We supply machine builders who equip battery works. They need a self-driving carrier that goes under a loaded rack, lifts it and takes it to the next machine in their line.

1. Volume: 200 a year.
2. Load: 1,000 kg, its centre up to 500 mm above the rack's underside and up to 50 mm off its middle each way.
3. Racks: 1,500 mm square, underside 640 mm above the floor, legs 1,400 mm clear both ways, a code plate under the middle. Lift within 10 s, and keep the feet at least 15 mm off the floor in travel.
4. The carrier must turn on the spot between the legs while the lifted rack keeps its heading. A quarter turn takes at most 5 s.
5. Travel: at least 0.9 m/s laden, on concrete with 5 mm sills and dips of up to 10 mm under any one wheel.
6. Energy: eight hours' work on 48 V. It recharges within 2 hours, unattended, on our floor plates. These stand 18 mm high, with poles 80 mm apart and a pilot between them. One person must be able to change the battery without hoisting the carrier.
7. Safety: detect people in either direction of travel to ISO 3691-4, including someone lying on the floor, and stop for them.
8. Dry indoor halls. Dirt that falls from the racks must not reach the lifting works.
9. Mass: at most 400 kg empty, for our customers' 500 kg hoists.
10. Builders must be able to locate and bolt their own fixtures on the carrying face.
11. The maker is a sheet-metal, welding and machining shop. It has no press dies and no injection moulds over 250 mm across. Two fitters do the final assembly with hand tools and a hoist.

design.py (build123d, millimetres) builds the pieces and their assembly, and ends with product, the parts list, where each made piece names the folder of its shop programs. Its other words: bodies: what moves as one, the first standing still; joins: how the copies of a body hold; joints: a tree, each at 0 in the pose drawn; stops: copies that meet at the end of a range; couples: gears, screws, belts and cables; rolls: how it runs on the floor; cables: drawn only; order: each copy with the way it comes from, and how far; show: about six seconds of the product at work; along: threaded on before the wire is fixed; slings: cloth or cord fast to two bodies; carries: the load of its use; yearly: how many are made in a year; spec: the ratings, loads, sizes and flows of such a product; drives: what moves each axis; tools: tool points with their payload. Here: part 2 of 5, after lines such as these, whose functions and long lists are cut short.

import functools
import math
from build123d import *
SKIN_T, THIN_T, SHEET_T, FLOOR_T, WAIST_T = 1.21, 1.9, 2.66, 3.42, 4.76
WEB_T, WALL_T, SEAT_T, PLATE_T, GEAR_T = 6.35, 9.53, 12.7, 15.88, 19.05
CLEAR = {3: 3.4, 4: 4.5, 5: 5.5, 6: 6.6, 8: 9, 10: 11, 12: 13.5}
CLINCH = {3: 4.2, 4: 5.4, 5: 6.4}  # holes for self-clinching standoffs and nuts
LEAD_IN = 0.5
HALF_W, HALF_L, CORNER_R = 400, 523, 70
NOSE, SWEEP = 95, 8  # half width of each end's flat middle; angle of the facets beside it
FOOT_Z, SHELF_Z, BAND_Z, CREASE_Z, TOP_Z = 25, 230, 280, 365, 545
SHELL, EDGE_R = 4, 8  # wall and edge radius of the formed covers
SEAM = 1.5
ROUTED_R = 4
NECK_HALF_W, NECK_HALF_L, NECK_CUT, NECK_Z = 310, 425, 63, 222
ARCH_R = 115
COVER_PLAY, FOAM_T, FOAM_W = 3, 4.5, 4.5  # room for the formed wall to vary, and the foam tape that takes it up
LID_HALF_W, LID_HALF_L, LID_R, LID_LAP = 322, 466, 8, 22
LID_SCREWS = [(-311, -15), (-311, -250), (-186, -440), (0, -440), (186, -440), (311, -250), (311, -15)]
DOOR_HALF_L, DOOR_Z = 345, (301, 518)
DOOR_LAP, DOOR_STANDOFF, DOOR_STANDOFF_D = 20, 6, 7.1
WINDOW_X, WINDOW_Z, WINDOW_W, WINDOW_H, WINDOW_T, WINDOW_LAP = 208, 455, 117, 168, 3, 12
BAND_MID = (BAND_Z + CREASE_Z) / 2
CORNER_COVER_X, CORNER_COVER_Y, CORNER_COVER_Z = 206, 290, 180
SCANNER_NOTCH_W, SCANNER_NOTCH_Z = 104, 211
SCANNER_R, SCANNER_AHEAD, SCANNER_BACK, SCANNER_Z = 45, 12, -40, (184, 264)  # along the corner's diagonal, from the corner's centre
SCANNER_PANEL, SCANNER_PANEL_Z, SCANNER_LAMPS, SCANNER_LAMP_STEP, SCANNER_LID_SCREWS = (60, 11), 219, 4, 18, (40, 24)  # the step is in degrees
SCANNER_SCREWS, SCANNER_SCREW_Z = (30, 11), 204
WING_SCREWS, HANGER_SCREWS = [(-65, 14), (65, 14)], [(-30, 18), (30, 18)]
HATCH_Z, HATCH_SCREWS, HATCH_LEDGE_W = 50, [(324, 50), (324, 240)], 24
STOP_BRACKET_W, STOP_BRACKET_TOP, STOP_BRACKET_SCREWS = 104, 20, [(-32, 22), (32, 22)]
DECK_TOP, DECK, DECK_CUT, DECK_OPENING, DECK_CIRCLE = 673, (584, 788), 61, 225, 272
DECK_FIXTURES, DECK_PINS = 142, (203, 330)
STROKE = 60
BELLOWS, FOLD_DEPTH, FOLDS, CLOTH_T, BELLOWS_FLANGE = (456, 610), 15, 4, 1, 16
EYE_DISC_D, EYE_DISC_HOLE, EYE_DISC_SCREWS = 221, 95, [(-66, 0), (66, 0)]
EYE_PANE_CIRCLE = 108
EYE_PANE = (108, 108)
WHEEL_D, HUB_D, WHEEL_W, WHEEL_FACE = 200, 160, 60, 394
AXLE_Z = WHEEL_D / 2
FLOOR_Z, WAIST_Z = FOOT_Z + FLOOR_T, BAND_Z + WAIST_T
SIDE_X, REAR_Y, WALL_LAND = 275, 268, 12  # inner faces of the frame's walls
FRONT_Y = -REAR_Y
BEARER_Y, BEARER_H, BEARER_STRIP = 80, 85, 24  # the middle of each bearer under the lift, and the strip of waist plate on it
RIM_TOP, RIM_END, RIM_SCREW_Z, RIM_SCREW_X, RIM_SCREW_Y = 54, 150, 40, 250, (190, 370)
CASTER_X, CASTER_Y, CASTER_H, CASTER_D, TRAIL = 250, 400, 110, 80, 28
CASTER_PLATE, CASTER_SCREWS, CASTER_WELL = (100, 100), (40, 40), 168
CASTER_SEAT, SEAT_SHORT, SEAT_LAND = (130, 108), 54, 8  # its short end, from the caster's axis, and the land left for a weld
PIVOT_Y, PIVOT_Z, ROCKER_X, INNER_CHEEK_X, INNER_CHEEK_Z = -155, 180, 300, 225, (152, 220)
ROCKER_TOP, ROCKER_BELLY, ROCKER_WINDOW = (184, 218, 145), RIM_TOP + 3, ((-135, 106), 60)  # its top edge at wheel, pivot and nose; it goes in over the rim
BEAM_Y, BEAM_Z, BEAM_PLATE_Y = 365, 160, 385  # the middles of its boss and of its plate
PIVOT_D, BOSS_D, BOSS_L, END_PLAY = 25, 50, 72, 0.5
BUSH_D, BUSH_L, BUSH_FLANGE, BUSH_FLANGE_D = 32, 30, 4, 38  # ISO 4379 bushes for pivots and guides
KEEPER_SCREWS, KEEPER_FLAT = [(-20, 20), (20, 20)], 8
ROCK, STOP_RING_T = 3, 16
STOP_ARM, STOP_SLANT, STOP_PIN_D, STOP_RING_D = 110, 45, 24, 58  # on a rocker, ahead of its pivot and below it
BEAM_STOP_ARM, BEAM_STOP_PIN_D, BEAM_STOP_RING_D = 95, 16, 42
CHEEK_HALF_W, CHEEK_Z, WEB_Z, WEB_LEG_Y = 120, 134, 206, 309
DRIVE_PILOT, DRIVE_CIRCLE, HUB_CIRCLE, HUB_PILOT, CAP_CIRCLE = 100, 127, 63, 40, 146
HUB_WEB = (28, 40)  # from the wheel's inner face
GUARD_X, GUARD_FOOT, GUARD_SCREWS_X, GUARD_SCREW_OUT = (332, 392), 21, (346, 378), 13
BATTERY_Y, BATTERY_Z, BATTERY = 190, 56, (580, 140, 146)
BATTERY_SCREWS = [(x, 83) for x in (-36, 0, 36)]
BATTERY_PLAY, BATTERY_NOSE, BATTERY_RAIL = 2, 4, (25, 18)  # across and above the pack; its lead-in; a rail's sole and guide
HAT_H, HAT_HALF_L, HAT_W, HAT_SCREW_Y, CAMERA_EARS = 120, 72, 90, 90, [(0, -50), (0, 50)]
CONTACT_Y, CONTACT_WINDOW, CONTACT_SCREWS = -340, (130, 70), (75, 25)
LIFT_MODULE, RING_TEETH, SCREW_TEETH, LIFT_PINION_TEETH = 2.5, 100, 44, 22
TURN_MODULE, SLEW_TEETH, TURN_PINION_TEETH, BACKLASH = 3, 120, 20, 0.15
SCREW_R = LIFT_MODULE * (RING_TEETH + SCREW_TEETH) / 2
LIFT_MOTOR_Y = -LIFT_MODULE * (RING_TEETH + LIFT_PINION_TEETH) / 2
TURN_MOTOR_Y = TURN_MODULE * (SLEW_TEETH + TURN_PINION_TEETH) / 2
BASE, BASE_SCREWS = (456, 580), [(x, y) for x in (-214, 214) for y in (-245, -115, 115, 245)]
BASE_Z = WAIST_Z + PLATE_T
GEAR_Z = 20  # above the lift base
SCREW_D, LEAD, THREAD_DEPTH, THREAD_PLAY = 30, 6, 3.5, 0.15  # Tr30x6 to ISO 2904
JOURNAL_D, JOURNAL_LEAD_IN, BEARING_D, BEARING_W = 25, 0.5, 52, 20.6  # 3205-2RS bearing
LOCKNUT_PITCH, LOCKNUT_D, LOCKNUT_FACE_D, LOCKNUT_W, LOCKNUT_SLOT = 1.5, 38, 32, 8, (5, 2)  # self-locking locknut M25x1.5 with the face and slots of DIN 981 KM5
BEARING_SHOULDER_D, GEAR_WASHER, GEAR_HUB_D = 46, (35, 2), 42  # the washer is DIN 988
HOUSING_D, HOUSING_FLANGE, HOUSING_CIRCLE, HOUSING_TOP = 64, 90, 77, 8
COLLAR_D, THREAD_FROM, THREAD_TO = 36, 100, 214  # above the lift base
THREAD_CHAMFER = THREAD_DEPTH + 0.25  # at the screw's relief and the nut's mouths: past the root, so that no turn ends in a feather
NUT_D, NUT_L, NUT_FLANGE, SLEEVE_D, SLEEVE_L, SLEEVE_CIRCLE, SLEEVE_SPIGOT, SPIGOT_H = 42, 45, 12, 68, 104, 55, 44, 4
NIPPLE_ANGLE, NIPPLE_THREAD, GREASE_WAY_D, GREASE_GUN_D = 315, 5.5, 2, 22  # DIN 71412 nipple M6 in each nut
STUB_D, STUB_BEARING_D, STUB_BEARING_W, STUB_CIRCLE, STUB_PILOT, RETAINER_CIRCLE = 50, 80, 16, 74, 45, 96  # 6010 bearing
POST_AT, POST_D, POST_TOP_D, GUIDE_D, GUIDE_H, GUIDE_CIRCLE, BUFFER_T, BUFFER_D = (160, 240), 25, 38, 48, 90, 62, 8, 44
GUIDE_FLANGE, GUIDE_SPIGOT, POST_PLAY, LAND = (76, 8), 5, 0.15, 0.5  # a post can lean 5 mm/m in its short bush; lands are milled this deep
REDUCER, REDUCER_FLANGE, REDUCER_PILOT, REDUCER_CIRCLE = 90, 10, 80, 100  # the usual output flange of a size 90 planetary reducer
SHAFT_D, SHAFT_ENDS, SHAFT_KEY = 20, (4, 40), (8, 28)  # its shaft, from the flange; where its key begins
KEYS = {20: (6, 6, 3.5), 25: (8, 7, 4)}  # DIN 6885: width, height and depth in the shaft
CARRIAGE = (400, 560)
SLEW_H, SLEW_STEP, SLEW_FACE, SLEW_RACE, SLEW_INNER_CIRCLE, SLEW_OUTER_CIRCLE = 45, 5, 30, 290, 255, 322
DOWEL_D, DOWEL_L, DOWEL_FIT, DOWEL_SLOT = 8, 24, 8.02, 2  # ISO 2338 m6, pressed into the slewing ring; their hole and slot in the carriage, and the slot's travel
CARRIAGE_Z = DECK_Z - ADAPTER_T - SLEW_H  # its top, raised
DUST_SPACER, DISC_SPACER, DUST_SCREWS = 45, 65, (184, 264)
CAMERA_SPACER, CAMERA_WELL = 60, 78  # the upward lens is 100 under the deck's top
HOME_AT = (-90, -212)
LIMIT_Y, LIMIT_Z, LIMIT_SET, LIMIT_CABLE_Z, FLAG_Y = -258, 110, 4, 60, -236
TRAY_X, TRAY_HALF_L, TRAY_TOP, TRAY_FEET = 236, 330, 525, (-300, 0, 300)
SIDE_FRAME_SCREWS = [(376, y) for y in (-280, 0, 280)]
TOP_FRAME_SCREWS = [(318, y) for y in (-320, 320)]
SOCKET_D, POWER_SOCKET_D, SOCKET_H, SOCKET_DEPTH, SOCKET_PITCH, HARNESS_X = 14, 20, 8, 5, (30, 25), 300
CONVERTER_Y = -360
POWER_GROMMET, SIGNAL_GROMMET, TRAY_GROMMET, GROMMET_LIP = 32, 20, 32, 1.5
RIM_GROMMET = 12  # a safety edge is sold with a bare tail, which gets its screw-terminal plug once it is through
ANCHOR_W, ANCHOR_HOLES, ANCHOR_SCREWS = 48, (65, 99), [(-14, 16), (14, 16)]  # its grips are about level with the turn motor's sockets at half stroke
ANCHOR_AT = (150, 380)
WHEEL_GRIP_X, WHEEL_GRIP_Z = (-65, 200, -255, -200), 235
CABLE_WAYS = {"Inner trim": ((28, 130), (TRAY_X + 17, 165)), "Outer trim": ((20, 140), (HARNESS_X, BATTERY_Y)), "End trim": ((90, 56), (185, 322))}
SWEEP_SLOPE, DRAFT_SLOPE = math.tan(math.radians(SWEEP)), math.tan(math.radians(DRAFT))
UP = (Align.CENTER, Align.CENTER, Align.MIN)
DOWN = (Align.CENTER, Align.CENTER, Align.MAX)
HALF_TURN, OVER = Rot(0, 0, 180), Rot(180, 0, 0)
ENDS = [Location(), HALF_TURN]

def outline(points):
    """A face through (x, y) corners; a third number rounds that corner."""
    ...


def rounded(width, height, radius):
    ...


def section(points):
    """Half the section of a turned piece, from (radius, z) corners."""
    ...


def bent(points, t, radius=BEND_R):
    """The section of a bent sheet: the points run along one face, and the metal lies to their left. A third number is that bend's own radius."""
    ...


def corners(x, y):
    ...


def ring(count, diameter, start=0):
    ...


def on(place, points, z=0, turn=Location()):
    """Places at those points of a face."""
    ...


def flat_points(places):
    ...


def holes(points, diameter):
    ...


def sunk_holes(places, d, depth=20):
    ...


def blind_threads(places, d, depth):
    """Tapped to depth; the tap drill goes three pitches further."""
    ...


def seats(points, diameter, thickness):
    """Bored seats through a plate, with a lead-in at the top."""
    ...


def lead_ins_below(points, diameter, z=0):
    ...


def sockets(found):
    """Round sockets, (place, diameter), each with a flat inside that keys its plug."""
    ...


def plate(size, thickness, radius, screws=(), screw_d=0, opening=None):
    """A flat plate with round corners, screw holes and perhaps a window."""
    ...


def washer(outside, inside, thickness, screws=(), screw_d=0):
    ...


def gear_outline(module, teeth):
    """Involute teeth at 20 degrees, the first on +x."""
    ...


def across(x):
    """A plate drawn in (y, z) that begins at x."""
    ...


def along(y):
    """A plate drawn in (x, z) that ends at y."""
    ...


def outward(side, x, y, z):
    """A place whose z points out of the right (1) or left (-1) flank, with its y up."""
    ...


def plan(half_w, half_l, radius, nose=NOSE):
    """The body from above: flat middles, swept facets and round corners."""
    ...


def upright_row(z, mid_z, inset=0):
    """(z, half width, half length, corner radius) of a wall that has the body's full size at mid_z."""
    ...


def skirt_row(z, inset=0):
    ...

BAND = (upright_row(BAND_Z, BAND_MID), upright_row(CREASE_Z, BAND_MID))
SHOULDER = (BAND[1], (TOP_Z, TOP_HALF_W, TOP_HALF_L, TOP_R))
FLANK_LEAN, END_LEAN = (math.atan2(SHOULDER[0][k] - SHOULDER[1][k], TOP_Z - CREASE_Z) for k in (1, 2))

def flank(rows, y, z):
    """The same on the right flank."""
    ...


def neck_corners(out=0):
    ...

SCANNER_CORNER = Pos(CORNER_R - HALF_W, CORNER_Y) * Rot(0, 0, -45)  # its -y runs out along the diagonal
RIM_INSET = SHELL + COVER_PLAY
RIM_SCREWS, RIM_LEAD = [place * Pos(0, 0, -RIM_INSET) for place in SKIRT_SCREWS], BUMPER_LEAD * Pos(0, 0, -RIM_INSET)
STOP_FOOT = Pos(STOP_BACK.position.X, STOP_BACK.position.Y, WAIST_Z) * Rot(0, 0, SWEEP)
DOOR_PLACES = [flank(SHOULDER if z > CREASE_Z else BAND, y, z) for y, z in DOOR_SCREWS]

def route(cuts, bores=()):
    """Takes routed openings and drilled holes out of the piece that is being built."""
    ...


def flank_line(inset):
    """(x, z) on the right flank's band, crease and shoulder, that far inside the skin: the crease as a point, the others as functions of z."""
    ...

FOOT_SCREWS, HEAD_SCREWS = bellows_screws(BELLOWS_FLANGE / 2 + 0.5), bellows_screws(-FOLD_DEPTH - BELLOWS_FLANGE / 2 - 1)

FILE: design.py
def make_scanner():
    """About the corner's centre, looking along -y."""
    low, high = SCANNER_Z
    with BuildPart() as part:
        front = -SCANNER_AHEAD - SCANNER_R
        extrude(Pos(0, 0, low) * outline([(-SCANNER_R - 2, front, SCANNER_R), (SCANNER_R + 2, front, SCANNER_R), (SCANNER_R + 2, -SCANNER_BACK, 4), (-SCANNER_R - 2, -SCANNER_BACK, 4)]), SHELF_Z - low - 2)
        with Locations((0, -SCANNER_AHEAD, SHELF_Z - 2)):
            Cone(SCANNER_R - 12, SCANNER_R - 4, high - SHELF_Z - 4, align=UP)
        with Locations((0, -SCANNER_AHEAD, high)):
            Cylinder(SCANNER_R - 2, 6, align=DOWN)
        nose = Pos(0, -SCANNER_AHEAD, SCANNER_PANEL_Z)
        with BuildSketch(nose):  # the indicator panel, sunk into the round front
            Rectangle(SCANNER_PANEL[0], 2 * SCANNER_R, align=(Align.CENTER, Align.MAX))
            Circle(SCANNER_R - 1.5, mode=Mode.SUBTRACT)
        extrude(amount=SCANNER_PANEL[1] / 2, both=True, mode=Mode.SUBTRACT)
        with Locations(*[nose * Rot(0, 0, SCANNER_LAMP_STEP * (k - (SCANNER_LAMPS - 1) / 2)) * along(2 - SCANNER_R) for k in range(SCANNER_LAMPS)]):
            Cylinder(2.5, 1.5, align=UP)
        with Locations(*on(Pos(0, 0, SHELF_Z - 2), corners(*SCANNER_LID_SCREWS))):  # the heads of its lid's screws
            Cylinder(2.5, 1.5, align=UP)
        with Locations(*on(along(-SCANNER_BACK) * Pos(0, SCANNER_SCREW_Z), corners(*SCANNER_SCREWS))):
            Hole(2.5, 9)
        with Locations(along(-SCANNER_BACK) * Pos(0, SCANNER_SCREW_Z)):
            Cylinder(6, 10, align=DOWN)
    return part.part


def make_scanner_bracket():
    """Hangs under the waist plate."""
    back, half, gap = -SCANNER_BACK, SCANNER_NOTCH_W / 2, 4
    with BuildPart() as part:
        hanger = bent([(back + SHEET_T, SCANNER_Z[0] - 2), (back + SHEET_T, BAND_Z), (4, BAND_Z)], SHEET_T)
        extrude(Plane.YZ * hanger, half - gap - 2, both=True)
        wing = bent([(back + SHEET_T, SCANNER_Z[0] - 2), (back + SHEET_T, SHELF_Z - SHELL), (5, SHELF_Z - SHELL)], SHEET_T)
        for x in (-half - 24, half + 2):
            extrude(Plane.YZ.offset(x) * wing, 22)
        with Locations((0, back, SCANNER_Z[0] - 2)):
            Box(2 * half + 20, SHEET_T, 30, align=(Align.CENTER, Align.MIN, Align.MIN))
        with Locations(*on(along(back) * Pos(0, SCANNER_SCREW_Z), corners(*SCANNER_SCREWS))):
            Hole(CLEAR[5] / 2, 4)
        with Locations(along(back) * Pos(0, SCANNER_SCREW_Z)):
            Hole(9, 4)
        with Locations(*on(Pos(0, 0, BAND_Z), HANGER_SCREWS)):
            Hole(CLINCH[5] / 2, 4)
        with Locations(*on(Pos(0, 0, SHELF_Z - SHELL), WING_SCREWS)):
            Hole(CLINCH[4] / 2, 4)
    return part.part


def make_deck():
    x, y = DECK[0] / 2, DECK[1] / 2
    with BuildPart() as part:
        half = [(x, DECK_CUT - y), (x, y - DECK_CUT), (x - DECK_CUT, y), (DECK_CUT - x, y)]
        extrude(outline([(u, v, 5) for u, v in half] + [(-u, -v, 5) for u, v in half]), PLATE_T)
        holes([(0, 0)], DECK_OPENING)
        sunk_holes(on(Pos(0, 0, PLATE_T), ring(8, DECK_CIRCLE, 22.5)), 8)
        holes(corners(DECK_FIXTURES, DECK_FIXTURES), 12)
        holes([(DECK_PINS[0], 0), (-DECK_PINS[0], 0), (0, DECK_PINS[1]), (0, -DECK_PINS[1])], 20)
        blind_threads([Pos(*HOME_AT) * OVER], 5, 9)  # for the zero sensor's dog
    return part.part


BELLOWS_H = CARRIAGE_Z + DUST_SPACER + THIN_T - TOP_Z


def make_bellows():
    with BuildPart() as part:
        for inset, mode in ((0, Mode.ADD), (1.5 * CLOTH_T, Mode.SUBTRACT)):
            folds = [(BELLOWS_H * k / (2 * FOLDS), inset + FOLD_DEPTH * (1 - k % 2)) for k in range(2 * FOLDS + 1)]
            loft([Pos(0, 0, z) * outline(corners(BELLOWS[0] / 2 - i, BELLOWS[1] / 2 - i)) for z, i in folds], ruled=True, mode=mode)
        with BuildSketch():
            Rectangle(*[v + 2 * BELLOWS_FLANGE for v in BELLOWS])
            Rectangle(*[v - 2 * FOLD_DEPTH for v in BELLOWS], mode=Mode.SUBTRACT)
        extrude(amount=CLOTH_T)
        with BuildSketch(Plane.XY.offset(BELLOWS_H)):
            Rectangle(*[v - 2 * FOLD_DEPTH for v in BELLOWS])
            Rectangle(*[v - 2 * (FOLD_DEPTH + BELLOWS_FLANGE + 1) for v in BELLOWS], mode=Mode.SUBTRACT)
        extrude(amount=CLOTH_T)
        holes(FOOT_SCREWS + HEAD_SCREWS, CLEAR[4])
    return part.part


def make_bellows_foot():
    return plate([v + 2 * BELLOWS_FLANGE for v in BELLOWS], THIN_T, 2, FOOT_SCREWS, CLEAR[4], [v + 3 for v in BELLOWS])


def make_bellows_head():
    size = [v - 2 * FOLD_DEPTH for v in BELLOWS]
    return plate(size, THIN_T, 2, HEAD_SCREWS, CLEAR[4], [v - 2 * (BELLOWS_FLANGE + 1) for v in size])


PANE_SCREWS = ring(4, EYE_PANE_CIRCLE, 45)


def make_camera_disc():
    with BuildPart() as part:
        add(washer(EYE_DISC_D, EYE_DISC_HOLE, FLOOR_T, EYE_DISC_SCREWS, CLEAR[6]))
        holes(PANE_SCREWS, CLEAR[4])
    return part.part


def make_camera_pane():
    """Screwed under the disc, it keeps the load's dirt off the lens and the gears."""
    return plate(EYE_PANE, WINDOW_T, 12, PANE_SCREWS, CLEAR[4] + 0.5)


# ================================================================ frame
SIDE_OUT = SIDE_X + WALL_T
BOSS_SPAN = BOSS_L + 2 * (BUSH_FLANGE + END_PLAY)
CHEEK_YS = (BEAM_Y - BOSS_SPAN / 2, BEAM_Y + BOSS_SPAN / 2 + WALL_T)  # where each cheek ends
ROCKER_STOP = (PIVOT_Y - STOP_ARM * math.cos(math.radians(STOP_SLANT)), PIVOT_Z - STOP_ARM * math.sin(math.radians(STOP_SLANT)))
SEAT_TOP = CASTER_H + SEAT_T
SCREW_PLACES = [Pos(x, y) * Rot(0, 0, 180 * (x < 0) - NIPPLE_ANGLE) for x, y in ring(4, 2 * SCREW_R, 45)]  # each nut's nipple faces a door
POSTS = corners(*POST_AT)
GUARD_SCREWS = [(x, y) for y in (ARCH_R + GUARD_SCREW_OUT, -ARCH_R - GUARD_SCREW_OUT) for x in GUARD_SCREWS_X]
TRAY_SCREWS = [(TRAY_X + 24, y) for y in TRAY_FEET]
HAT, HAT_SCREWS = Pos(0, 0, FLOOR_Z) * Rot(0, 0, 90), corners(28, HAT_SCREW_Y)
ANCHOR = Pos(*ANCHOR_AT, WAIST_Z) * Rot(0, 0, -90)
CARRIERS = [*[end * across(TRAY_X) for end in ENDS], Pos(0, CONVERTER_Y, WAIST_Z) * Rot(0, 0, 90)]  # the faces that the bought units stand on
RIM_ROW, WAIST_ROW = skirt_row(RIM_SCREW_Z), upright_row(WAIST_Z, BAND_MID)
WELD_NUT_PILOT = 10.5  # DIN 929 M8


def both_ends(points):
    return [*points, *[(-x, -y) for x, y in points]]


def end_line(row, inset, end):
    """Round the near end from y = -end, that far inside the skin: the corners of flank, facet and flat middle."""
    _, half_w, half_l, _ = row
    x, y, nose = half_w - inset, inset - half_l, NOSE - inset * math.tan(math.radians(SWEEP / 2))
    right = [(nose, y), (x, y + (x - nose) * SWEEP_SLOPE), (x, -end)]
    return [(-u, v) for u, v in right[::-1]] + right


def inner_plan(row):
    """A plate of the frame inside the formed covers."""
    near = [(x, y, row[3] - RIM_INSET) if abs(x) > NOSE else (x, y) for x, y in end_line(row, RIM_INSET, 0)[1:-1]]
    return outline(near + [(-x, -y, *r) for x, y, *r in near])


def end_band(row, inset, t, end):
    """A strip on edge round the near end, with its outer face that far inside the skin."""
    line = end_line(row, inset, end)
    return bent([(x, y, row[3] - inset - t if abs(x) > NOSE else 5) for x, y in line], t)


def make_floor_plate():
    with BuildPart() as part:
        with BuildSketch(Plane.XY.offset(FOOT_Z)):
            add(inner_plan(RIM_ROW))
            with Locations((HALF_W, 0), (-HALF_W, 0)):
                RectangleRounded(2 * (HALF_W - SIDE_OUT - 8), 2 * ARCH_R, 10, mode=Mode.SUBTRACT)
            with Locations(*corners(CASTER_X, CASTER_Y)):
                Circle(CASTER_WELL / 2, mode=Mode.SUBTRACT)
            SlotOverall(124, 100, mode=Mode.SUBTRACT)  # the floor camera looks through it, and comes out through it
            with Locations((0, LIFT_MOTOR_Y)):
                RectangleRounded(REDUCER + 22, REDUCER + 10, 10, mode=Mode.SUBTRACT)  # the lift motor comes out through it
            with Locations((0, CONTACT_Y)):
                RectangleRounded(*CONTACT_WINDOW, 5, mode=Mode.SUBTRACT)
            with Locations((0, BEAM_Y + 10)):
                RectangleRounded(170, 130, 20, mode=Mode.SUBTRACT)
        extrude(amount=FLOOR_T)
        holes(both_ends(GUARD_SCREWS) + flat_points(on(HAT, HAT_SCREWS)), CLEAR[4])
        holes([(x, CONTACT_Y + y) for x, y in corners(*CONTACT_SCREWS)], CLEAR[5])
    return part.part


def make_bumper_rim():
    """Stands on the floor plate's edge round each end, and carries skirt and safety edge."""
    with BuildPart() as part:
        extrude(Pos(0, 0, FLOOR_Z) * end_band(RIM_ROW, RIM_INSET, WAIST_T, RIM_END), RIM_TOP - FLOOR_Z)
        route([], [*[(place, 5) for place in RIM_SCREWS], (RIM_LEAD, RIM_GROMMET)])
    return part.part


def make_foam(body, row, z, end):
    """Tape on the frame's edge, which the cover squeezes by a third."""
    with BuildPart() as part:
        extrude(Pos(0, 0, z) * end_band(row, RIM_INSET - FOAM_T, FOAM_T, end), FOAM_W)
        add(body(SHELL), mode=Mode.INTERSECT)
    return part.part


def make_waist_plate():
    inner, outer = BEARER_Y - BEARER_STRIP / 2, BEARER_Y + BEARER_STRIP / 2
    with BuildPart() as part:
        with BuildSketch():
            add(inner_plan(WAIST_ROW))
            RectangleRounded(380, 2 * inner, 25, mode=Mode.SUBTRACT)
            right = [(190, outer, 20), (190, 190, 20), (110, 190, 20), (110, REAR_Y - 16, 20)]
            with PolarLocations(0, 2):
                add(outline(right + [(-x, y, r) for x, y, r in right[::-1]]), mode=Mode.SUBTRACT)
            for size, at in CABLE_WAYS.values():
                with Locations(*corners(*at)):
                    RectangleRounded(*size, 8, mode=Mode.SUBTRACT)
        extrude(amount=WAIST_T)
        holes(POSTS, BUFFER_D + 6)
        holes(BASE_SCREWS, WELD_NUT_PILOT)
        holes(both_ends(TRAY_SCREWS + SIDE_FRAME_SCREWS) + flat_points(on(ANCHOR, ANCHOR_SCREWS) + on(CARRIERS[2], carrier_screws(2))), 4)
        holes(both_ends(flat_points(on(STOP_FOOT, STOP_BRACKET_SCREWS))), 5)
        holes(both_ends(flat_points(on(SCANNER_CORNER, HANGER_SCREWS))), CLEAR[5])
        holes(both_ends(flat_points(on(SCANNER_CORNER, WING_SCREWS))) + HATCH_SCREWS, 11)  # for the driver
    return part.part


def make_door_sill():
    """Welded to the waist plate's edge under a door, flush with the covers."""
    with BuildPart() as part:
        Box(2 * DOOR_HALF_L, DOOR_Z[0] - SEAM - BAND_Z, WEB_T, align=(Align.CENTER, Align.MIN, Align.MIN))
    return part.part


def make_side_wall():
    end, notch = REAR_Y + WEB_T + WALL_LAND, DRIVE_PILOT / 2 + 13
    with BuildPart() as part:
        with BuildSketch():
            add(outline([(-end, FLOOR_Z), (-notch, FLOOR_Z), (-notch, AXLE_Z + notch + 3, notch - 5), (notch, AXLE_Z + notch + 3, notch - 5), (notch, FLOOR_Z), (end, FLOOR_Z), (end, BAND_Z), (-end, BAND_Z)]))
            with Locations((BATTERY_Y, BATTERY_Z - FLOOR_T)):
                Rectangle(BATTERY[1] + BATTERY_PLAY + 2 * FLOOR_T, BATTERY[2] + BATTERY_PLAY + FLOOR_T, align=(Align.CENTER, Align.MIN), mode=Mode.SUBTRACT)
            with Locations((0, 224)):
                RectangleRounded(125, 56, 20, mode=Mode.SUBTRACT)
            with Locations((-145, 92)):
                RectangleRounded(90, 76, 25, mode=Mode.SUBTRACT)
        extrude(amount=WALL_T)
        holes([(PIVOT_Y, PIVOT_Z)], PIVOT_D)
        holes([ROCKER_STOP], STOP_PIN_D + 0.3)
        holes([(BATTERY_Y + y, BATTERY_Z + BATTERY[2] / 2 + z) for y, z in BATTERY_SCREWS], 5)
    return part.part


def make_battery_rail():
    """An angle that runs through both side walls, so that the pack slides home without a step. About its inside corner."""
    sole, guide = BATTERY_RAIL
    with BuildPart() as part:
        extrude(Plane.YZ * bent([(sole, 0), (0, 0), (0, guide)], FLOOR_T, 4), SIDE_OUT, both=True)
    return part.part


def make_hatch_ledge():
    with BuildPart() as part:
        with Locations((NECK_HALF_W, CORNER_COVER_Y / 2)):
            Box(HATCH_LEDGE_W, CORNER_COVER_Y - 60, WAIST_T, align=(Align.MIN, Align.CENTER, Align.MIN))
        holes(HATCH_SCREWS, 4)
    return part.part


def make_bearer():
    """Spans between the side walls beside two lift screws; the wheel drives' leads are gripped in it."""
    with BuildPart() as part:
        with Locations((0, BAND_Z)):
            Box(2 * SIDE_X, BEARER_H, WAIST_T, align=(Align.CENTER, Align.MAX, Align.MIN))
        holes(WHEEL_GRIPS[:1], POWER_GROMMET)
        holes(WHEEL_GRIPS[1:], SIGNAL_GROMMET)
    return part.part


def make_cross_wall():
    with BuildPart() as part:
        with BuildSketch():
            add(outline([(-SIDE_X, FLOOR_Z), (SIDE_X, FLOOR_Z), (SIDE_X, BAND_Z), (-SIDE_X, BAND_Z)]))
            with Locations((0, 150)):
                RectangleRounded(190, 180, 40, mode=Mode.SUBTRACT)
            with Locations((175, 190), (-175, 190)):
                RectangleRounded(76, 110, 30, mode=Mode.SUBTRACT)
        extrude(amount=WEB_T)
    return part.part


def web_toe(t):
    """How far from the middle a web of that thickness meets the rim."""
    nose, y = end_line(RIM_ROW, RIM_INSET + WAIST_T, 0)[3]
    return -y - (CHEEK_HALF_W + t - nose) * SWEEP_SLOPE


def make_web():
    """Carries the beam's cheeks; its foot runs along the floor plate to the bumper's rim."""
    start, leg, end, toe = REAR_Y + WEB_T, WEB_LEG_Y, CHEEK_YS[1] + 5, web_toe(WEB_T)
    with BuildPart() as part:
        extrude(outline([(start, FLOOR_Z), (toe, FLOOR_Z), (toe, RIM_TOP), (leg, 85, 25), (leg, CHEEK_Z, 6), (CHEEK_YS[0], CHEEK_Z, 3), (CHEEK_YS[0], WEB_Z, 8), (end, WEB_Z, 3), (end, BAND_Z), (start, BAND_Z)]), WEB_T)
    return part.part


def make_nose_web():
    """Braces the near rim and the floor plate against the cross wall and the waist plate."""
    start, toe = FRONT_Y - WEB_T, -web_toe(WAIST_T)
    with BuildPart() as part:
        extrude(outline([(start, FLOOR_Z), (toe, FLOOR_Z), (toe, RIM_TOP), (start - 60, 90, 30), (start - 25, BAND_Z), (start, BAND_Z)]), WAIST_T)
    return part.part


def pivot_holes(x, z):
    holes([(x, z)], PIVOT_D)
    holes([(x + u, z + v) for u, v in KEEPER_SCREWS], 6)


def make_beam_cheek():
    with BuildPart() as part:
        with BuildSketch():
            add(outline([(-CHEEK_HALF_W, CHEEK_Z), (CHEEK_HALF_W, CHEEK_Z), (CHEEK_HALF_W, BAND_Z), (-CHEEK_HALF_W, BAND_Z)]))
            with Locations((0, 232)):
                SlotOverall(170, 46, mode=Mode.SUBTRACT)
        extrude(amount=WALL_T)
        pivot_holes(0, BEAM_Z)
        holes([(BEAM_STOP_ARM, BEAM_Z)], BEAM_STOP_PIN_D)
    return part.part


def make_rocker_cheek():
    """Spans from the near cross wall to the near bearer, and holds the inner end of a rocker's pin."""
    (low, high), end = INNER_CHEEK_Z, -BEARER_Y - WAIST_T / 2
    with BuildPart() as part:
        extrude(outline([(FRONT_Y, low), (PIVOT_Y + 30, low, 20), (end, BAND_Z - BEARER_H), (end, high), (FRONT_Y, high)]), WALL_T)
        pivot_holes(PIVOT_Y, PIVOT_Z)
    return part.part


def make_neck():
    """Half of the wall at the back of the scanners' slot."""
    near = neck_corners()
    with BuildPart() as part:
        extrude(bent([(near[0][0], 0), *near, (near[-1][0], 0)], SHEET_T), BAND_Z - NECK_Z)
    return part.part


def make_wheel_guard():
    """The lining of a wheel arch, drawn in (y, z)."""
    r, foot = ARCH_R + THIN_T, ARCH_R + GUARD_FOOT
    with BuildPart() as part:
        with BuildSketch():
            with Locations((0, AXLE_Z)):
                Circle(r)
                Circle(ARCH_R, mode=Mode.SUBTRACT)
            split(bisect_by=Plane.XZ.offset(-AXLE_Z), keep=Keep.BOTTOM)
            leg = bent([(ARCH_R, AXLE_Z), (ARCH_R, FLOOR_Z), (foot, FLOOR_Z)], THIN_T)
            add([leg, -leg.mirror(Plane.YZ)])
        extrude(amount=GUARD_X[1] - GUARD_X[0], dir=(0, 0, 1))
        with Locations(*[Pos(y, FLOOR_Z, x - GUARD_X[0]) * Rot(90, 0, 0) for x, y in GUARD_SCREWS]):
            Hole(CLINCH[4] / 2, 4)
    return part.part


TOP_FRAME_Z, SIDE_FRAME_INSET = TOP_Z - SHELL - WAIST_T, SHELL + DOOR_STANDOFF - SHEET_T


def make_side_frame():
    """Stands behind a door, clear of the formed covers, and carries the top frame."""
    band, crease, shoulder = flank_line(SIDE_FRAME_INSET)
    top = TOP_FRAME_Z
    with BuildPart() as part:
        shape = bent([(SIDE_FRAME_SCREWS[0][0] - 12, WAIST_Z), band(WAIST_Z), crease, shoulder(top), (TOP_FRAME_SCREWS[0][0] - 14, top)], SHEET_T)
        extrude(Plane.XZ * shape, DOOR_HALF_L + DOOR_LAP, both=True)
        low, high = (flank(rows, 0, CREASE_Z) * Pos(0, 0, -SIDE_FRAME_INSET) for rows in (BAND, SHOULDER))
        half = DOOR_HALF_L - DOOR_LAP
        for face, reach in ((low, DOOR_Z[0] + DOOR_LAP - CREASE_Z), (high, (DOOR_Z[1] - DOOR_LAP - CREASE_Z) / math.cos(FLANK_LEAN))):
            past = -math.copysign(5, reach)
            extrude(face * outline([(-half, past), (half, past), (half, reach, ROUTED_R), (-half, reach, ROUTED_R)]), 8, both=True, mode=Mode.SUBTRACT)
        with Locations(*DOOR_PLACES):
            Hole(DOOR_STANDOFF_D / 2, 12)
        with Locations(*on(Pos(0, 0, WAIST_Z), SIDE_FRAME_SCREWS)):
            Hole(CLEAR[4] / 2, 4)
        with Locations(*on(Pos(0, 0, top), TOP_FRAME_SCREWS)):
            Hole(CLINCH[4] / 2, 4)
        with Locations(*on(Pos(0, 0, top), [(x, way * y) for x, y in LID_SCREWS[-2:] for way in (1, -1)])):
            Hole(CLEAR[4] / 2, 4)
    return part.part


def make_top_frame():
    with BuildPart() as part:
        with BuildSketch():
            add(plan(LID_HALF_W + 8, LID_HALF_L, 14))
            add(plan(LID_HALF_W - LID_LAP - 2, LID_HALF_L - LID_LAP - 18, 14), mode=Mode.SUBTRACT)
        extrude(amount=WAIST_T)
        holes(both_ends(LID_SCREWS), 4)
        sunk_holes(on(Pos(0, 0, WAIST_T), both_ends(TOP_FRAME_SCREWS)), 4)
    return part.part


# ================================================================ running gear
def make_rocker():
    r, nose, heel = DRIVE_CIRCLE / 2 + 10, SEAT_LAND - CASTER_Y - CASTER_SEAT[1] / 2, CASTER_SEAT[1] / 2 - CASTER_Y + 2 * SEAT_LAND
    with BuildPart() as part:
        extrude(outline([(r, AXLE_Z - r, 55), (r, ROCKER_TOP[0], 65), (0, ROCKER_TOP[0], 20), (PIVOT_Y, ROCKER_TOP[1], 80), (nose, ROCKER_TOP[2], 6), (nose, SEAT_TOP), (heel, SEAT_TOP, 20),
                         (ROCKER_STOP[0] - 22, ROCKER_BELLY, 40), (-115, ROCKER_BELLY, 20), (-55, AXLE_Z - r, 40)]), PLATE_T)
        holes(ROCKER_WINDOW[:1], ROCKER_WINDOW[1])
        seats([(0, AXLE_Z)], DRIVE_PILOT, PLATE_T)
        lead_ins_below([(0, AXLE_Z)], DRIVE_PILOT)
        holes([(y, AXLE_Z + z) for y, z in ring(8, DRIVE_CIRCLE, 22.5)], 8)
        holes([(PIVOT_Y, PIVOT_Z)], BOSS_D + 0.3)
        holes([ROCKER_STOP], STOP_RING_D)
    return part.part


def make_beam():
    end = CASTER_X + SEAT_SHORT - SEAT_LAND
    with BuildPart() as part:
        half = [(end, SEAT_TOP), (end, 142, 6), (BEAM_STOP_ARM + 25, 195, 40), (0, 200, 100)]
        extrude(outline(half + [(-x, *rest) for x, *rest in half[-2::-1]]), PLATE_T)
        holes([(0, BEAM_Z)], BOSS_D + 0.3)
        holes([(BEAM_STOP_ARM, BEAM_Z)], BEAM_STOP_RING_D)
    return part.part


def make_caster_seat():
    """About the caster's axis; its long end points to +x."""
    length, width = CASTER_SEAT
    with BuildPart() as part:
        extrude(Pos(length / 2 - SEAT_SHORT, 0) * rounded(length, width, 8), SEAT_T)
        holes(corners(*CASTER_SCREWS), 8)
    return part.part


def tube_profile(outside, inside, low, high, c=LEAD_IN):
    a, b = inside / 2, outside / 2
    return [(a + c, low), (b - c, low), (b, low + c), (b, high - c), (b - c, high), (a + c, high), (a, high - c), (a, low + c)]


def flanged_profile(inside, body, flange, low, flange_low, flange_high, top=None, high=None):
    """A bush: its body below the flange, and perhaps a second one above."""
    a, b, f, c = inside / 2, body / 2, flange / 2, LEAD_IN
    lower = [(a + c, low), (b - c, low), (b, low + c), (b, flange_low), (f - c, flange_low), (f, flange_low + c), (f, flange_high - c), (f - c, flange_high)]
    upper = [(top / 2, flange_high), (top / 2, high - c), (top / 2 - c, high)] if top else []
    high = high if top else flange_high
    return lower + upper + [(a + c, high), (a, high - c), (a, low + c)]


def turned(profile):
    revolve(section(profile))


BOSS = tube_profile(BOSS_D, BUSH_D, 0, BOSS_L, 1)
BUSH = flanged_profile(PIVOT_D + 0.05, BUSH_D + 0.05, BUSH_FLANGE_D, BUSH_FLANGE - BUSH_L, 0, BUSH_FLANGE)  # E6 inside, s6 outside
PIN_R = PIVOT_D / 2 - 0.015
ROCKER_GRIP, BEAM_GRIP = SIDE_OUT + BOSS_SPAN - INNER_CHEEK_X, BOSS_SPAN + 2 * WALL_T
PIN_TAIL = 12  # from the keeper's cheek to the pin's end
KEEPER_SLOT = WAIST_T + 0.6


def pin_profile(grip, head):
    """z = 0 is the face of the cheek that the keeper lies on."""
    r = PIVOT_D / 2 + 5
    top = [(PIN_R, grip), (r - 0.5, grip), (r, grip + 0.5), (r, grip + 5), (r - 1, grip + 6), (0, grip + 6)] if head else [(PIN_R, grip + 1), (PIN_R - 1, grip + 3), (0, grip + 3)]
    return [(0, -PIN_TAIL), (PIN_R - 1, -PIN_TAIL), (PIN_R, 2 - PIN_TAIL), *top]


def pivot_pin(grip, head):
    with BuildPart() as part:
        turned(pin_profile(grip, head))
        with Locations((0, KEEPER_FLAT, 0.1)):
            Box(PIVOT_D, PIVOT_D, KEEPER_SLOT, align=(Align.CENTER, Align.MIN, Align.MAX), mode=Mode.SUBTRACT)
    return part.part


def make_rocker_pin():
    return pivot_pin(ROCKER_GRIP, True)


def make_beam_pin():
    return pivot_pin(BEAM_GRIP, False)


STOP_PIN = [(0, -6), (STOP_PIN_D / 2, -6), (STOP_PIN_D / 2, 39), (STOP_PIN_D / 2 - 1, 40), (0, 40)]  # from the side wall's inner face
STOP_SHOULDER = 100


def make_rocker_stop_pin():
    with BuildPart() as part:
        turned(STOP_PIN)
    return part.part


def make_beam_stop_pin():
    """ISO 7379"""
    r, end = BEAM_STOP_PIN_D / 2 - 0.015, -STOP_SHOULDER
    return screw([(0, end - 18), (5.5, end - 18), (6, end - 17.5), (6, end), (r, end), (r, 0), (12, 0), (12, 10), (11, 11), (0, 11)], 8, 11, 5.5)


def make_keeper():
    with BuildPart() as part:
        extrude(Pos(0, KEEPER_FLAT + 12.1) * rounded(58, 24, 3), WAIST_T)
        holes(KEEPER_SCREWS, CLEAR[6])
    return part.part


def make_pivot_boss():
    with BuildPart() as part:
        turned(BOSS)
    return part.part


def make_pivot_bush():
    with BuildPart() as part:
        turned(BUSH)
    return part.part


def stop_ring(outside, pin, arm):
    """90 Shore A; the pin meets its bore at the end of the travel."""
    return washer(outside - 0.1, round(pin + 4 * arm * math.sin(math.radians(ROCK / 2)) + 0.05, 1), STOP_RING_T)


def make_stop_ring():
    return stop_ring(STOP_RING_D, STOP_PIN_D, STOP_ARM)


def make_beam_stop_ring():
    return stop_ring(BEAM_STOP_RING_D, BEAM_STOP_PIN_D, BEAM_STOP_ARM)

DRIVE_FACE = WHEEL_FACE - WHEEL_W + HUB_WEB[0] - ROCKER_X - PLATE_T  # from the rocker's outer face to the wheel flange
# A motor's case: its square, its corners' circle, and its sockets, each (off the middle, from the tail): power, encoder, and on a wheel the brake and the safety encoder
LIFT_CASE, TURN_CASE = (80, 98, [(17, 41), (14, 11)]), (60, 74, [(0, 41), (0, 11)])
DRIVE_LENGTH, WHEEL_CASE, ENCODER_CAP = 232, (80, 98, [(0, 41), (-13, 11), (0, 76), (13, 11)]), 22
WHEEL_GRIPS = [(x, WHEEL_GRIP_Z) for x in WHEEL_GRIP_X]


def motor_sockets(size, low):
    """They point to +y."""
    return [(Pos(x, size[0] / 2 - 3 * (z < ENCODER_CAP), low + z) * Rot(-90, 0, 0), SOCKET_D if k else POWER_SOCKET_D) for k, (x, z) in enumerate(size[2])]


def servo(size, low, high):
    """A servo motor's case with its encoder cap, between two heights."""
    square, circle, _ = size
    with BuildSketch() as sketch:
        Rectangle(square, square)
        Circle(circle / 2, mode=Mode.INTERSECT)
    extrude(Pos(0, 0, low + ENCODER_CAP) * sketch.sketch, high - low - ENCODER_CAP)
    extrude(Pos(0, 0, low) * rounded(square - 6, square - 6, square / 5), ENCODER_CAP)
    sockets(motor_sockets(size, low))


def make_wheel_drive():
    with BuildPart() as part:
        turned([(0, -90), (47, -90), (47, -PLATE_T - 2), (DRIVE_PILOT / 2 - 0.02, -PLATE_T), (DRIVE_PILOT / 2 - 0.02, 0), (71, 0), (71, 10), (48, 10), (48, 34), (25.05, 34), (25.05, 6), (0, 6)])
        servo(WHEEL_CASE, -DRIVE_LENGTH, -90)
        holes(ring(8, DRIVE_CIRCLE, 22.5), CLEAR[8])
    return part.part


def make_wheel_flange():
    with BuildPart() as part:
        turned([(0, 6.05), (25, 6.05), (25, 34.05), (40, 34.05), (40, DRIVE_FACE), (HUB_PILOT / 2 - 0.02, DRIVE_FACE), (HUB_PILOT / 2 - 0.02, DRIVE_FACE + 6), (0, DRIVE_FACE + 6)])
        with Locations(*on(Pos(0, 0, DRIVE_FACE), ring(6, HUB_CIRCLE))):
            Hole(4, 11)
    return part.part


HUB_L = WHEEL_W - 3.5
HUB = [(72.5, 0), (HUB_D / 2 - 1, 0), (HUB_D / 2 + 0.04, 2), (HUB_D / 2 + 0.04, HUB_L - 0.5), (HUB_D / 2 - 0.5, HUB_L), (66.5, HUB_L), (66, HUB_L - 0.5), (66, HUB_WEB[1] + 2), (64, HUB_WEB[1]),
       (HUB_PILOT / 2 + 0.5, HUB_WEB[1]), (HUB_PILOT / 2, HUB_WEB[1] - 0.5), (HUB_PILOT / 2, HUB_WEB[0] + 0.5), (HUB_PILOT / 2 + 0.5, HUB_WEB[0]), (70, HUB_WEB[0]), (72, HUB_WEB[0] - 2), (72, 0.5)]


def make_wheel_hub():
    with BuildPart() as part:
        turned(HUB)
        holes(ring(6, HUB_CIRCLE), CLEAR[8])
        blind_threads(on(Pos(0, 0, HUB_L), ring(3, CAP_CIRCLE, 90)), 4, 9)
    return part.part


def make_tyre():
    # Its steel band is sold about 0.25 under size, and is drawn as it sits on the hub
    with BuildPart() as part:
        turned([(HUB_D / 2, 0), (WHEEL_D / 2, 0, 5), (WHEEL_D / 2, WHEEL_W, 5), (HUB_D / 2, WHEEL_W)])
    return part.part


def make_hub_cap():
    with BuildPart() as part:
        Cylinder(HUB_D / 2 - 0.5, FLOOR_T, align=UP)
        sunk_holes(on(Pos(0, 0, FLOOR_T), ring(3, CAP_CIRCLE, 90)), 4)
    return part.part


def make_caster_plate():
    with BuildPart() as part:
        add(Pos(0, 0, -6) * plate(CASTER_PLATE, 6, 10, corners(*CASTER_SCREWS), CLEAR[8]))
        Cylinder(40, 16, align=DOWN)
        with Locations((0, 0, -16)):
            Hole(10.05, 12)
    return part.part


CASTER_AXLE = Pos(0, TRAIL, CASTER_D / 2 - CASTER_H) * Rot(0, 90, 0)


def make_caster_fork():
    with BuildPart() as part:
        turned([(0, -24), (40, -24), (40, -16.05), (10, -16.05), (10, -4.05), (0, -4.05)])
        low = CASTER_D / 2 - CASTER_H - 16
        extrude(Plane.YZ * outline([(-30, -24), (TRAIL - 12, low, 12), (TRAIL + 17, low, 12), (38, -24)]), 7.5, both=True)
        with Locations(CASTER_AXLE):
            Hole(7.55, 10)
    return part.part


def make_caster_wheels():
    with BuildPart() as part:
        r = CASTER_D / 2
        turned([(0, -32), (r, -32, 4), (r, -7.6, 4), (7.5, -7.6), (7.5, 7.6), (r, 7.6, 4), (r, 32, 4), (0, 32)])
    return part.part


# ================================================================ lift
COLLAR_Z = GEAR_Z + 20  # top of a screw's gear, above the lift base
BEARING_LOW = HOUSING_TOP - BEARING_W
CARRIAGE_LOW = CARRIAGE_Z - PLATE_T
NUT_Z = CARRIAGE_LOW - SLEEVE_L  # top of a nut's flange, raised
GUIDE_Z, POST_Z = BASE_Z - LAND, CARRIAGE_LOW + LAND  # the milled lands that guides and posts stand on
GUIDE_LAND_D, POST_LAND_D = GUIDE_FLANGE[0] + 2, POST_TOP_D + 2
POST_THICK = POST_Z - STROKE - GUIDE_Z - GUIDE_H - BUFFER_T
POST_L = POST_Z - GUIDE_Z + GUIDE_SPIGOT + BUFFER_T  # lowered, its stop disc stays 15 above the battery
LIMIT_SCREWS, FLAG_SCREWS = [(-18, LIMIT_Y + 24), (18, LIMIT_Y + 24)], [(-12, FLAG_Y - 22), (12, FLAG_Y - 22)]
REDUCER_SCREWS = ring(4, REDUCER_CIRCLE, 45)


def at_screws(points):
    return flat_points([place for screw in SCREW_PLACES for place in on(screw, points)])


def at_posts(points):
    return [(x + u, y + v) for x, y in POSTS for u, v in points]


BASE_SEATS = [(at_screws([(0, 0)]), HOUSING_D), (POSTS, GUIDE_D), ([(0, 0)], STUB_PILOT), ([(0, LIFT_MOTOR_Y)], REDUCER_PILOT)]
CARRIAGE_SEATS = [(at_screws([(0, 0)]), SLEEVE_SPIGOT), (POSTS, POST_D)]


def make_lift_base():
    with BuildPart() as part:
        with BuildSketch():
            RectangleRounded(*BASE, 14)
            with Locations((138, 0), (-138, 0)):
                RectangleRounded(112, 140, 25, mode=Mode.SUBTRACT)
            with Locations((0, 165)):
                RectangleRounded(140, 190, 25, mode=Mode.SUBTRACT)
            with Locations((78, -235), (-78, -235)):
                RectangleRounded(70, 60, 20, mode=Mode.SUBTRACT)
        extrude(amount=PLATE_T)
        for points, d in BASE_SEATS:
            seats(points, d, PLATE_T - LAND * (points is POSTS))
        with Locations(*on(Pos(0, 0, PLATE_T), POSTS)):
            Hole(GUIDE_LAND_D / 2, LAND)
        lead_ins_below(*BASE_SEATS[-1])
        holes(at_screws(ring(4, HOUSING_CIRCLE)) + at_posts(ring(4, GUIDE_CIRCLE, 45)) + ring(4, STUB_CIRCLE, 45), 6)
        holes([(u, LIFT_MOTOR_Y + v) for u, v in REDUCER_SCREWS], 6)
        holes(BASE_SCREWS, CLEAR[8])
        holes(LIMIT_SCREWS, 5)
    return part.part


CARRIAGE_DOWELS = ring(2, SLEW_INNER_CIRCLE)  # one in a hole, one in a slot that points at it; both hold the ring's distance from its pinion


def make_carriage():
    with BuildPart() as part:
        with BuildSketch():
            RectangleRounded(*CARRIAGE, 12)
            with Locations((-70, -198), (70, -198)):
                RectangleRounded(90, 66, 20, mode=Mode.SUBTRACT)
            with Locations((CARRIAGE[0] / 2, 0), (-CARRIAGE[0] / 2, 0)):
                RectangleRounded(96, 150, 25, mode=Mode.SUBTRACT)
            with Locations((92, 222), (-92, 222)):
                RectangleRounded(60, 76, 20, mode=Mode.SUBTRACT)
            Circle(CAMERA_WELL / 2, mode=Mode.SUBTRACT)
        extrude(amount=PLATE_T)
        for points, d in CARRIAGE_SEATS:
            with Locations(*points):
                Cylinder(d / 2, SPIGOT_H + 1, align=UP, mode=Mode.SUBTRACT)
            lead_ins_below(points, d, LAND * (points is POSTS))
        with Locations(*POSTS):
            Hole(POST_LAND_D / 2, LAND)
        holes([(0, TURN_MOTOR_Y)], REDUCER_PILOT)
        lead_ins_below([(0, TURN_MOTOR_Y)], REDUCER_PILOT)
        sunk_holes(on(Pos(0, 0, PLATE_T), at_screws(ring(4, SLEEVE_CIRCLE, 45))), 5)
        holes(POSTS, CLEAR[12])
        holes(ring(8, SLEW_INNER_CIRCLE, 22.5), 8)
        holes(CARRIAGE_DOWELS[:1], DOWEL_FIT)
        with BuildSketch(), Locations(CARRIAGE_DOWELS[1]):
            SlotCenterToCenter(DOWEL_SLOT, DOWEL_FIT)
        extrude(amount=PLATE_T, mode=Mode.SUBTRACT)
        holes(corners(*DUST_SCREWS) + EYE_DISC_SCREWS + [(u, TURN_MOTOR_Y + v) for u, v in REDUCER_SCREWS], 6)
        holes(CAMERA_EARS + FLAG_SCREWS, 5)
    return part.part


HOUSING_LOW = BEARING_LOW - 6
HOUSING = [(BEARING_SHOULDER_D / 2 + 0.5, HOUSING_LOW), (HOUSING_D / 2 - 1, HOUSING_LOW), (HOUSING_D / 2 - 0.02, HOUSING_LOW + 1), (HOUSING_D / 2 - 0.02, 0), (HOUSING_FLANGE / 2 - 0.5, 0), (HOUSING_FLANGE / 2, 0.5),
           (HOUSING_FLANGE / 2, HOUSING_TOP - 0.5), (HOUSING_FLANGE / 2 - 0.5, HOUSING_TOP), (BEARING_D / 2 + 0.5, HOUSING_TOP), (BEARING_D / 2, HOUSING_TOP - 0.5),
           (BEARING_D / 2, BEARING_LOW), (BEARING_SHOULDER_D / 2, BEARING_LOW), (BEARING_SHOULDER_D / 2, HOUSING_LOW + 0.5)]


def make_bearing_housing():
    with BuildPart() as part:
        turned(HOUSING)
        holes(ring(4, HOUSING_CIRCLE), CLEAR[6])
    return part.part


def make_bearing_cover():
    return washer(HOUSING_FLANGE + 8, BEARING_SHOULDER_D, WEB_T, ring(4, HOUSING_CIRCLE), CLEAR[6])


def bearing_ring(outside, inside, width):
    with BuildPart() as part:
        turned(tube_profile(outside, inside, 0, width, 0.6))
    return part.part


def thread_groove(root, crest, widths, low, high):
    """Turns of a trapezoidal groove: its radii, and its widths at them. Each turn begins on +x at a whole lead."""
    shape = section([(root, -widths[0] / 2), (crest, -widths[1] / 2), (crest, widths[1] / 2), (root, widths[0] / 2)])
    turn = Solid.sweep(shape, Wire([Edge.make_helix(LEAD, LEAD, SCREW_D / 2)]), is_frenet=True)
    return [Pos(0, 0, k * LEAD) * turn for k in range(math.floor(low / LEAD), math.ceil(high / LEAD))]


FLANK_SLOPE = math.tan(math.radians(15))
SCREW_ROOT, SCREW_PITCH_R, NUT_BORE = SCREW_D / 2 - THREAD_DEPTH, SCREW_D / 2 - LEAD / 4, SCREW_D - LEAD


def groove_width(depth_past_pitch_line):
    return LEAD / 2 + THREAD_PLAY - 2 * depth_past_pitch_line * FLANK_SLOPE


SCREW_FOOT, THREAD_RELIEF = BEARING_LOW - 14, 12
LOCKNUT_RELIEF = (JOURNAL_D / 2 - 1.15, BEARING_LOW, BEARING_LOW + 2 * LOCKNUT_PITCH)  # as deep as DIN 76 asks
SCREW = [(0, SCREW_FOOT), (JOURNAL_D / 2 - LOCKNUT_PITCH, SCREW_FOOT), (JOURNAL_D / 2, SCREW_FOOT + LOCKNUT_PITCH),
         (JOURNAL_D / 2, COLLAR_Z), (COLLAR_D / 2 - 0.5, COLLAR_Z), (COLLAR_D / 2, COLLAR_Z + 0.5), (COLLAR_D / 2, COLLAR_Z + 7), (COLLAR_D / 2 - 1, COLLAR_Z + 8), (SCREW_D / 2, COLLAR_Z + 8),
         (SCREW_D / 2, THREAD_TO - 3.5), (SCREW_ROOT - 0.5, THREAD_TO), (0, THREAD_TO)]
SCREW_GROOVES = [(SCREW_D / 2 - THREAD_CHAMFER, THREAD_FROM - THREAD_RELIEF, THREAD_FROM), LOCKNUT_RELIEF]  # radius, from, to
SCREW_KEY = (HOUSING_TOP + 5, 22)  # where it begins, and its length


def key_place(diameter, start, length):
    """On the floor of a keyseat, which faces +x."""
    return Location(Plane((diameter / 2 - KEYS[diameter][2], 0, start + length / 2), x_dir=(0, 0, 1), z_dir=(1, 0, 0)))


def keyseat(diameter, start, length):
    with BuildSketch(key_place(diameter, start, length)) as slot:
        SlotOverall(length, KEYS[diameter][0])
    extrude(slot.sketch, 8, mode=Mode.SUBTRACT)


def keyway_top(diameter):
    _, height, depth = KEYS[diameter]
    return diameter / 2 + height - depth + 0.3


def keyed_bore(diameter):
    holes([(0, 0)], diameter)
    Box(keyway_top(round(diameter)), KEYS[round(diameter)][0], 200, align=(Align.MIN, Align.CENTER, Align.CENTER), mode=Mode.SUBTRACT)


def make_key(diameter, length):
    with BuildPart() as part:
        with BuildSketch():
            SlotOverall(length, KEYS[diameter][0])
        extrude(amount=KEYS[diameter][1])
    return part.part


def make_lift_screw():
    with BuildPart() as part:
        turned(SCREW)
        for radius, low, high in SCREW_GROOVES:
            revolve(section([(radius, low), (SCREW_D, low), (SCREW_D, high), (radius, high)]), mode=Mode.SUBTRACT)
        relief, crest = SCREW_GROOVES[0][0], SCREW_D / 2 + 0.5
        revolve(section([(relief, THREAD_FROM), (crest, THREAD_FROM), (crest, THREAD_FROM + crest - relief)]), mode=Mode.SUBTRACT)
        journal, start = JOURNAL_D / 2, LOCKNUT_RELIEF[2]
        revolve(section([(journal - JOURNAL_LEAD_IN, start), (journal + JOURNAL_LEAD_IN, start), (journal + JOURNAL_LEAD_IN, start + 2 * JOURNAL_LEAD_IN)]), mode=Mode.SUBTRACT)
        keyseat(JOURNAL_D, *SCREW_KEY)
        add(thread_groove(SCREW_ROOT, crest, [groove_width(SCREW_PITCH_R - r) for r in (SCREW_ROOT, crest)], THREAD_FROM - 3, THREAD_TO + 3), mode=Mode.SUBTRACT, clean=False)
    return part.part


NUT_PHASE = (BASE_Z - NUT_Z + LEAD / 2) % LEAD  # its grooves meet the screw's ridges
NUT = [(NUT_BORE / 2 + THREAD_CHAMFER, -NUT_FLANGE), (SLEEVE_D / 2 - 0.5, -NUT_FLANGE), (SLEEVE_D / 2, 0.5 - NUT_FLANGE), (SLEEVE_D / 2, -0.5), (SLEEVE_D / 2 - 0.5, 0), (NUT_D / 2 - 0.02, 0),
       (NUT_D / 2 - 0.02, NUT_L - NUT_FLANGE - 1), (NUT_D / 2 - 1, NUT_L - NUT_FLANGE), (NUT_BORE / 2 + THREAD_CHAMFER, NUT_L - NUT_FLANGE),
       (NUT_BORE / 2, NUT_L - NUT_FLANGE - THREAD_CHAMFER), (NUT_BORE / 2, THREAD_CHAMFER - NUT_FLANGE)]
NIPPLE_Z = NUT_PHASE + LEAD * (NIPPLE_ANGLE / 360 - 2)  # the grease comes out in the thread's groove
NIPPLE = Rot(0, 0, NIPPLE_ANGLE) * outward(1, SLEEVE_D / 2, 0, NIPPLE_Z)


def make_lift_nut():
    with BuildPart() as part:
        turned(NUT)
        holes(ring(4, SLEEVE_CIRCLE), CLEAR[5])
        blind_threads([NIPPLE], 6, NIPPLE_THREAD + 2)
        with Locations(NIPPLE):
            Hole(GREASE_WAY_D / 2, SLEEVE_D / 2)
        radii = (NUT_BORE / 2 + THREAD_DEPTH, NUT_BORE / 2 - 0.5)
        for turn in thread_groove(*radii, [groove_width(r - SCREW_PITCH_R) for r in radii], -NUT_FLANGE - 3 - NUT_PHASE, NUT_L - NUT_FLANGE + 3 - NUT_PHASE):
            add(Pos(0, 0, NUT_PHASE) * turn, mode=Mode.SUBTRACT, clean=False)
    return part.part


def make_grease_nipple():
    """DIN 71412 A"""
    with BuildPart() as part:
        with BuildSketch():
            RegularPolygon(3.5, 6, major_radius=False)
        extrude(amount=3)
        turned([(0, -NIPPLE_THREAD), (2.5, -NIPPLE_THREAD), (3, 0.5 - NIPPLE_THREAD), (3, 3), (2.2, 4.5), (3.25, 6), (3.25, 6.5), (2, 8), (0, 8)])
        holes([(0, 0)], 2)
    return part.part


SLEEVE = [(NUT_D / 2 + 0.5, 0), (SLEEVE_D / 2 - 0.5, 0), (SLEEVE_D / 2, 0.5), (SLEEVE_D / 2, SLEEVE_L - 0.5), (SLEEVE_D / 2 - 0.5, SLEEVE_L), (SLEEVE_SPIGOT / 2 - 0.05, SLEEVE_L), (SLEEVE_SPIGOT / 2 - 0.05, SLEEVE_L + SPIGOT_H - 0.5),
          (SLEEVE_SPIGOT / 2 - 0.5, SLEEVE_L + SPIGOT_H), (18.5, SLEEVE_L + SPIGOT_H), (18, SLEEVE_L + SPIGOT_H - 0.5), (18, NUT_L - NUT_FLANGE + 2), (NUT_D / 2, NUT_L - NUT_FLANGE + 2), (NUT_D / 2, 0.5)]


def make_nut_sleeve():
    with BuildPart() as part:
        turned(SLEEVE)
        blind_threads(on(Location(), ring(4, SLEEVE_CIRCLE), turn=OVER), 5, 15)
        blind_threads(on(Pos(0, 0, SLEEVE_L), ring(4, SLEEVE_CIRCLE, 45)), 5, 13)
    return part.part


def gear_blank(module, teeth, bore, low, high, hub=None):
    """What the lathe leaves for the hob; a hub is (diameter, its lower end)."""
    a, r, c = bore / 2, module * (teeth + 2) / 2, LEAD_IN
    foot = [(a + c, hub[1]), (hub[0] / 2 - c, hub[1]), (hub[0] / 2, hub[1] + c), (hub[0] / 2, low)] if hub else [(a + c, low)]
    return [*foot, (r, low), (r, high), (a + c, high), (a, high - c), (a, foot[0][1] + c)]


def spur_gear(module, teeth, bore, low, high, hub=None):
    with BuildPart() as part:
        extrude(Pos(0, 0, low) * gear_outline(module, teeth), high - low, dir=(0, 0, 1))
        if hub:
            turned([(0, hub[1]), *gear_blank(module, teeth, bore, low, high, hub)[1:4], (0, low)])
        keyed_bore(bore)
        with Locations((0, 0, high), Pos(0, 0, hub[1] if hub else low) * OVER):
            Cone(bore / 2, bore / 2 + LEAD_IN, LEAD_IN, align=DOWN, mode=Mode.SUBTRACT)
    return part.part


SCREW_GEAR = (LIFT_MODULE, SCREW_TEETH, JOURNAL_D + 0.02, GEAR_Z, COLLAR_Z, (GEAR_HUB_D, HOUSING_TOP + GEAR_WASHER[1]))
LIFT_SEAT, TURN_SEAT, PINION_HUB = PLATE_T + GEAR_Z - 1.5, PLATE_T + SLEW_STEP, (36, SHAFT_ENDS[0])  # from a reducer's flange
LIFT_PINION = (LIFT_MODULE, LIFT_PINION_TEETH, SHAFT_D + 0.02, LIFT_SEAT, LIFT_SEAT + 22, PINION_HUB)
TURN_PINION = (TURN_MODULE, TURN_PINION_TEETH, SHAFT_D + 0.02, TURN_SEAT, TURN_SEAT + SLEW_FACE, PINION_HUB)


def make_screw_gear():
    return spur_gear(*SCREW_GEAR)


def make_lift_pinion():
    return spur_gear(*LIFT_PINION)


def make_turn_pinion():
    return spur_gear(*TURN_PINION)


RING_WINDOWS = (ring(6, 167), 52)  # places and diameter
RING_BORE = [(STUB_BEARING_D / 2 + r, z) for r, z in ((LEAD_IN, 0), (0, LEAD_IN), (0, STUB_BEARING_W), (-4, STUB_BEARING_W), (-4, GEAR_T))]


def make_ring_gear():
    with BuildPart() as part:
        extrude(gear_outline(LIFT_MODULE, RING_TEETH), GEAR_T, dir=(0, 0, 1))
        revolve(section([(0, 0), *RING_BORE, (0, GEAR_T)]), mode=Mode.SUBTRACT)
        holes(*RING_WINDOWS)
        holes(ring(3, RETAINER_CIRCLE, 30), 5)
    return part.part


def make_gear_retainer():
    return washer(RETAINER_CIRCLE + 14, STUB_BEARING_D - 8, THIN_T, ring(3, RETAINER_CIRCLE, 30), CLEAR[5])


STUB_TOP, STUB_CAP_SCREWS = GEAR_Z + STUB_BEARING_W - 0.3, ring(3, 40)
STUB = [(15.5, -8), (STUB_PILOT / 2 - 0.5, -8), (STUB_PILOT / 2 - 0.02, -7.5), (STUB_PILOT / 2 - 0.02, 0), (42.5, 0), (43, 0.5), (43, 6.5), (42.5, 7), (28.5, 7), (28.5, GEAR_Z), (STUB_D / 2, GEAR_Z),
        (STUB_D / 2, STUB_TOP - 1), (STUB_D / 2 - 1, STUB_TOP), (15.5, STUB_TOP), (15, STUB_TOP - 0.5), (15, -7.5)]


def make_gear_stub():
    with BuildPart() as part:
        turned(STUB)
        holes(ring(4, STUB_CIRCLE, 45), CLEAR[6])
        blind_threads(on(Pos(0, 0, STUB_TOP), STUB_CAP_SCREWS), 4, 10)
    return part.part
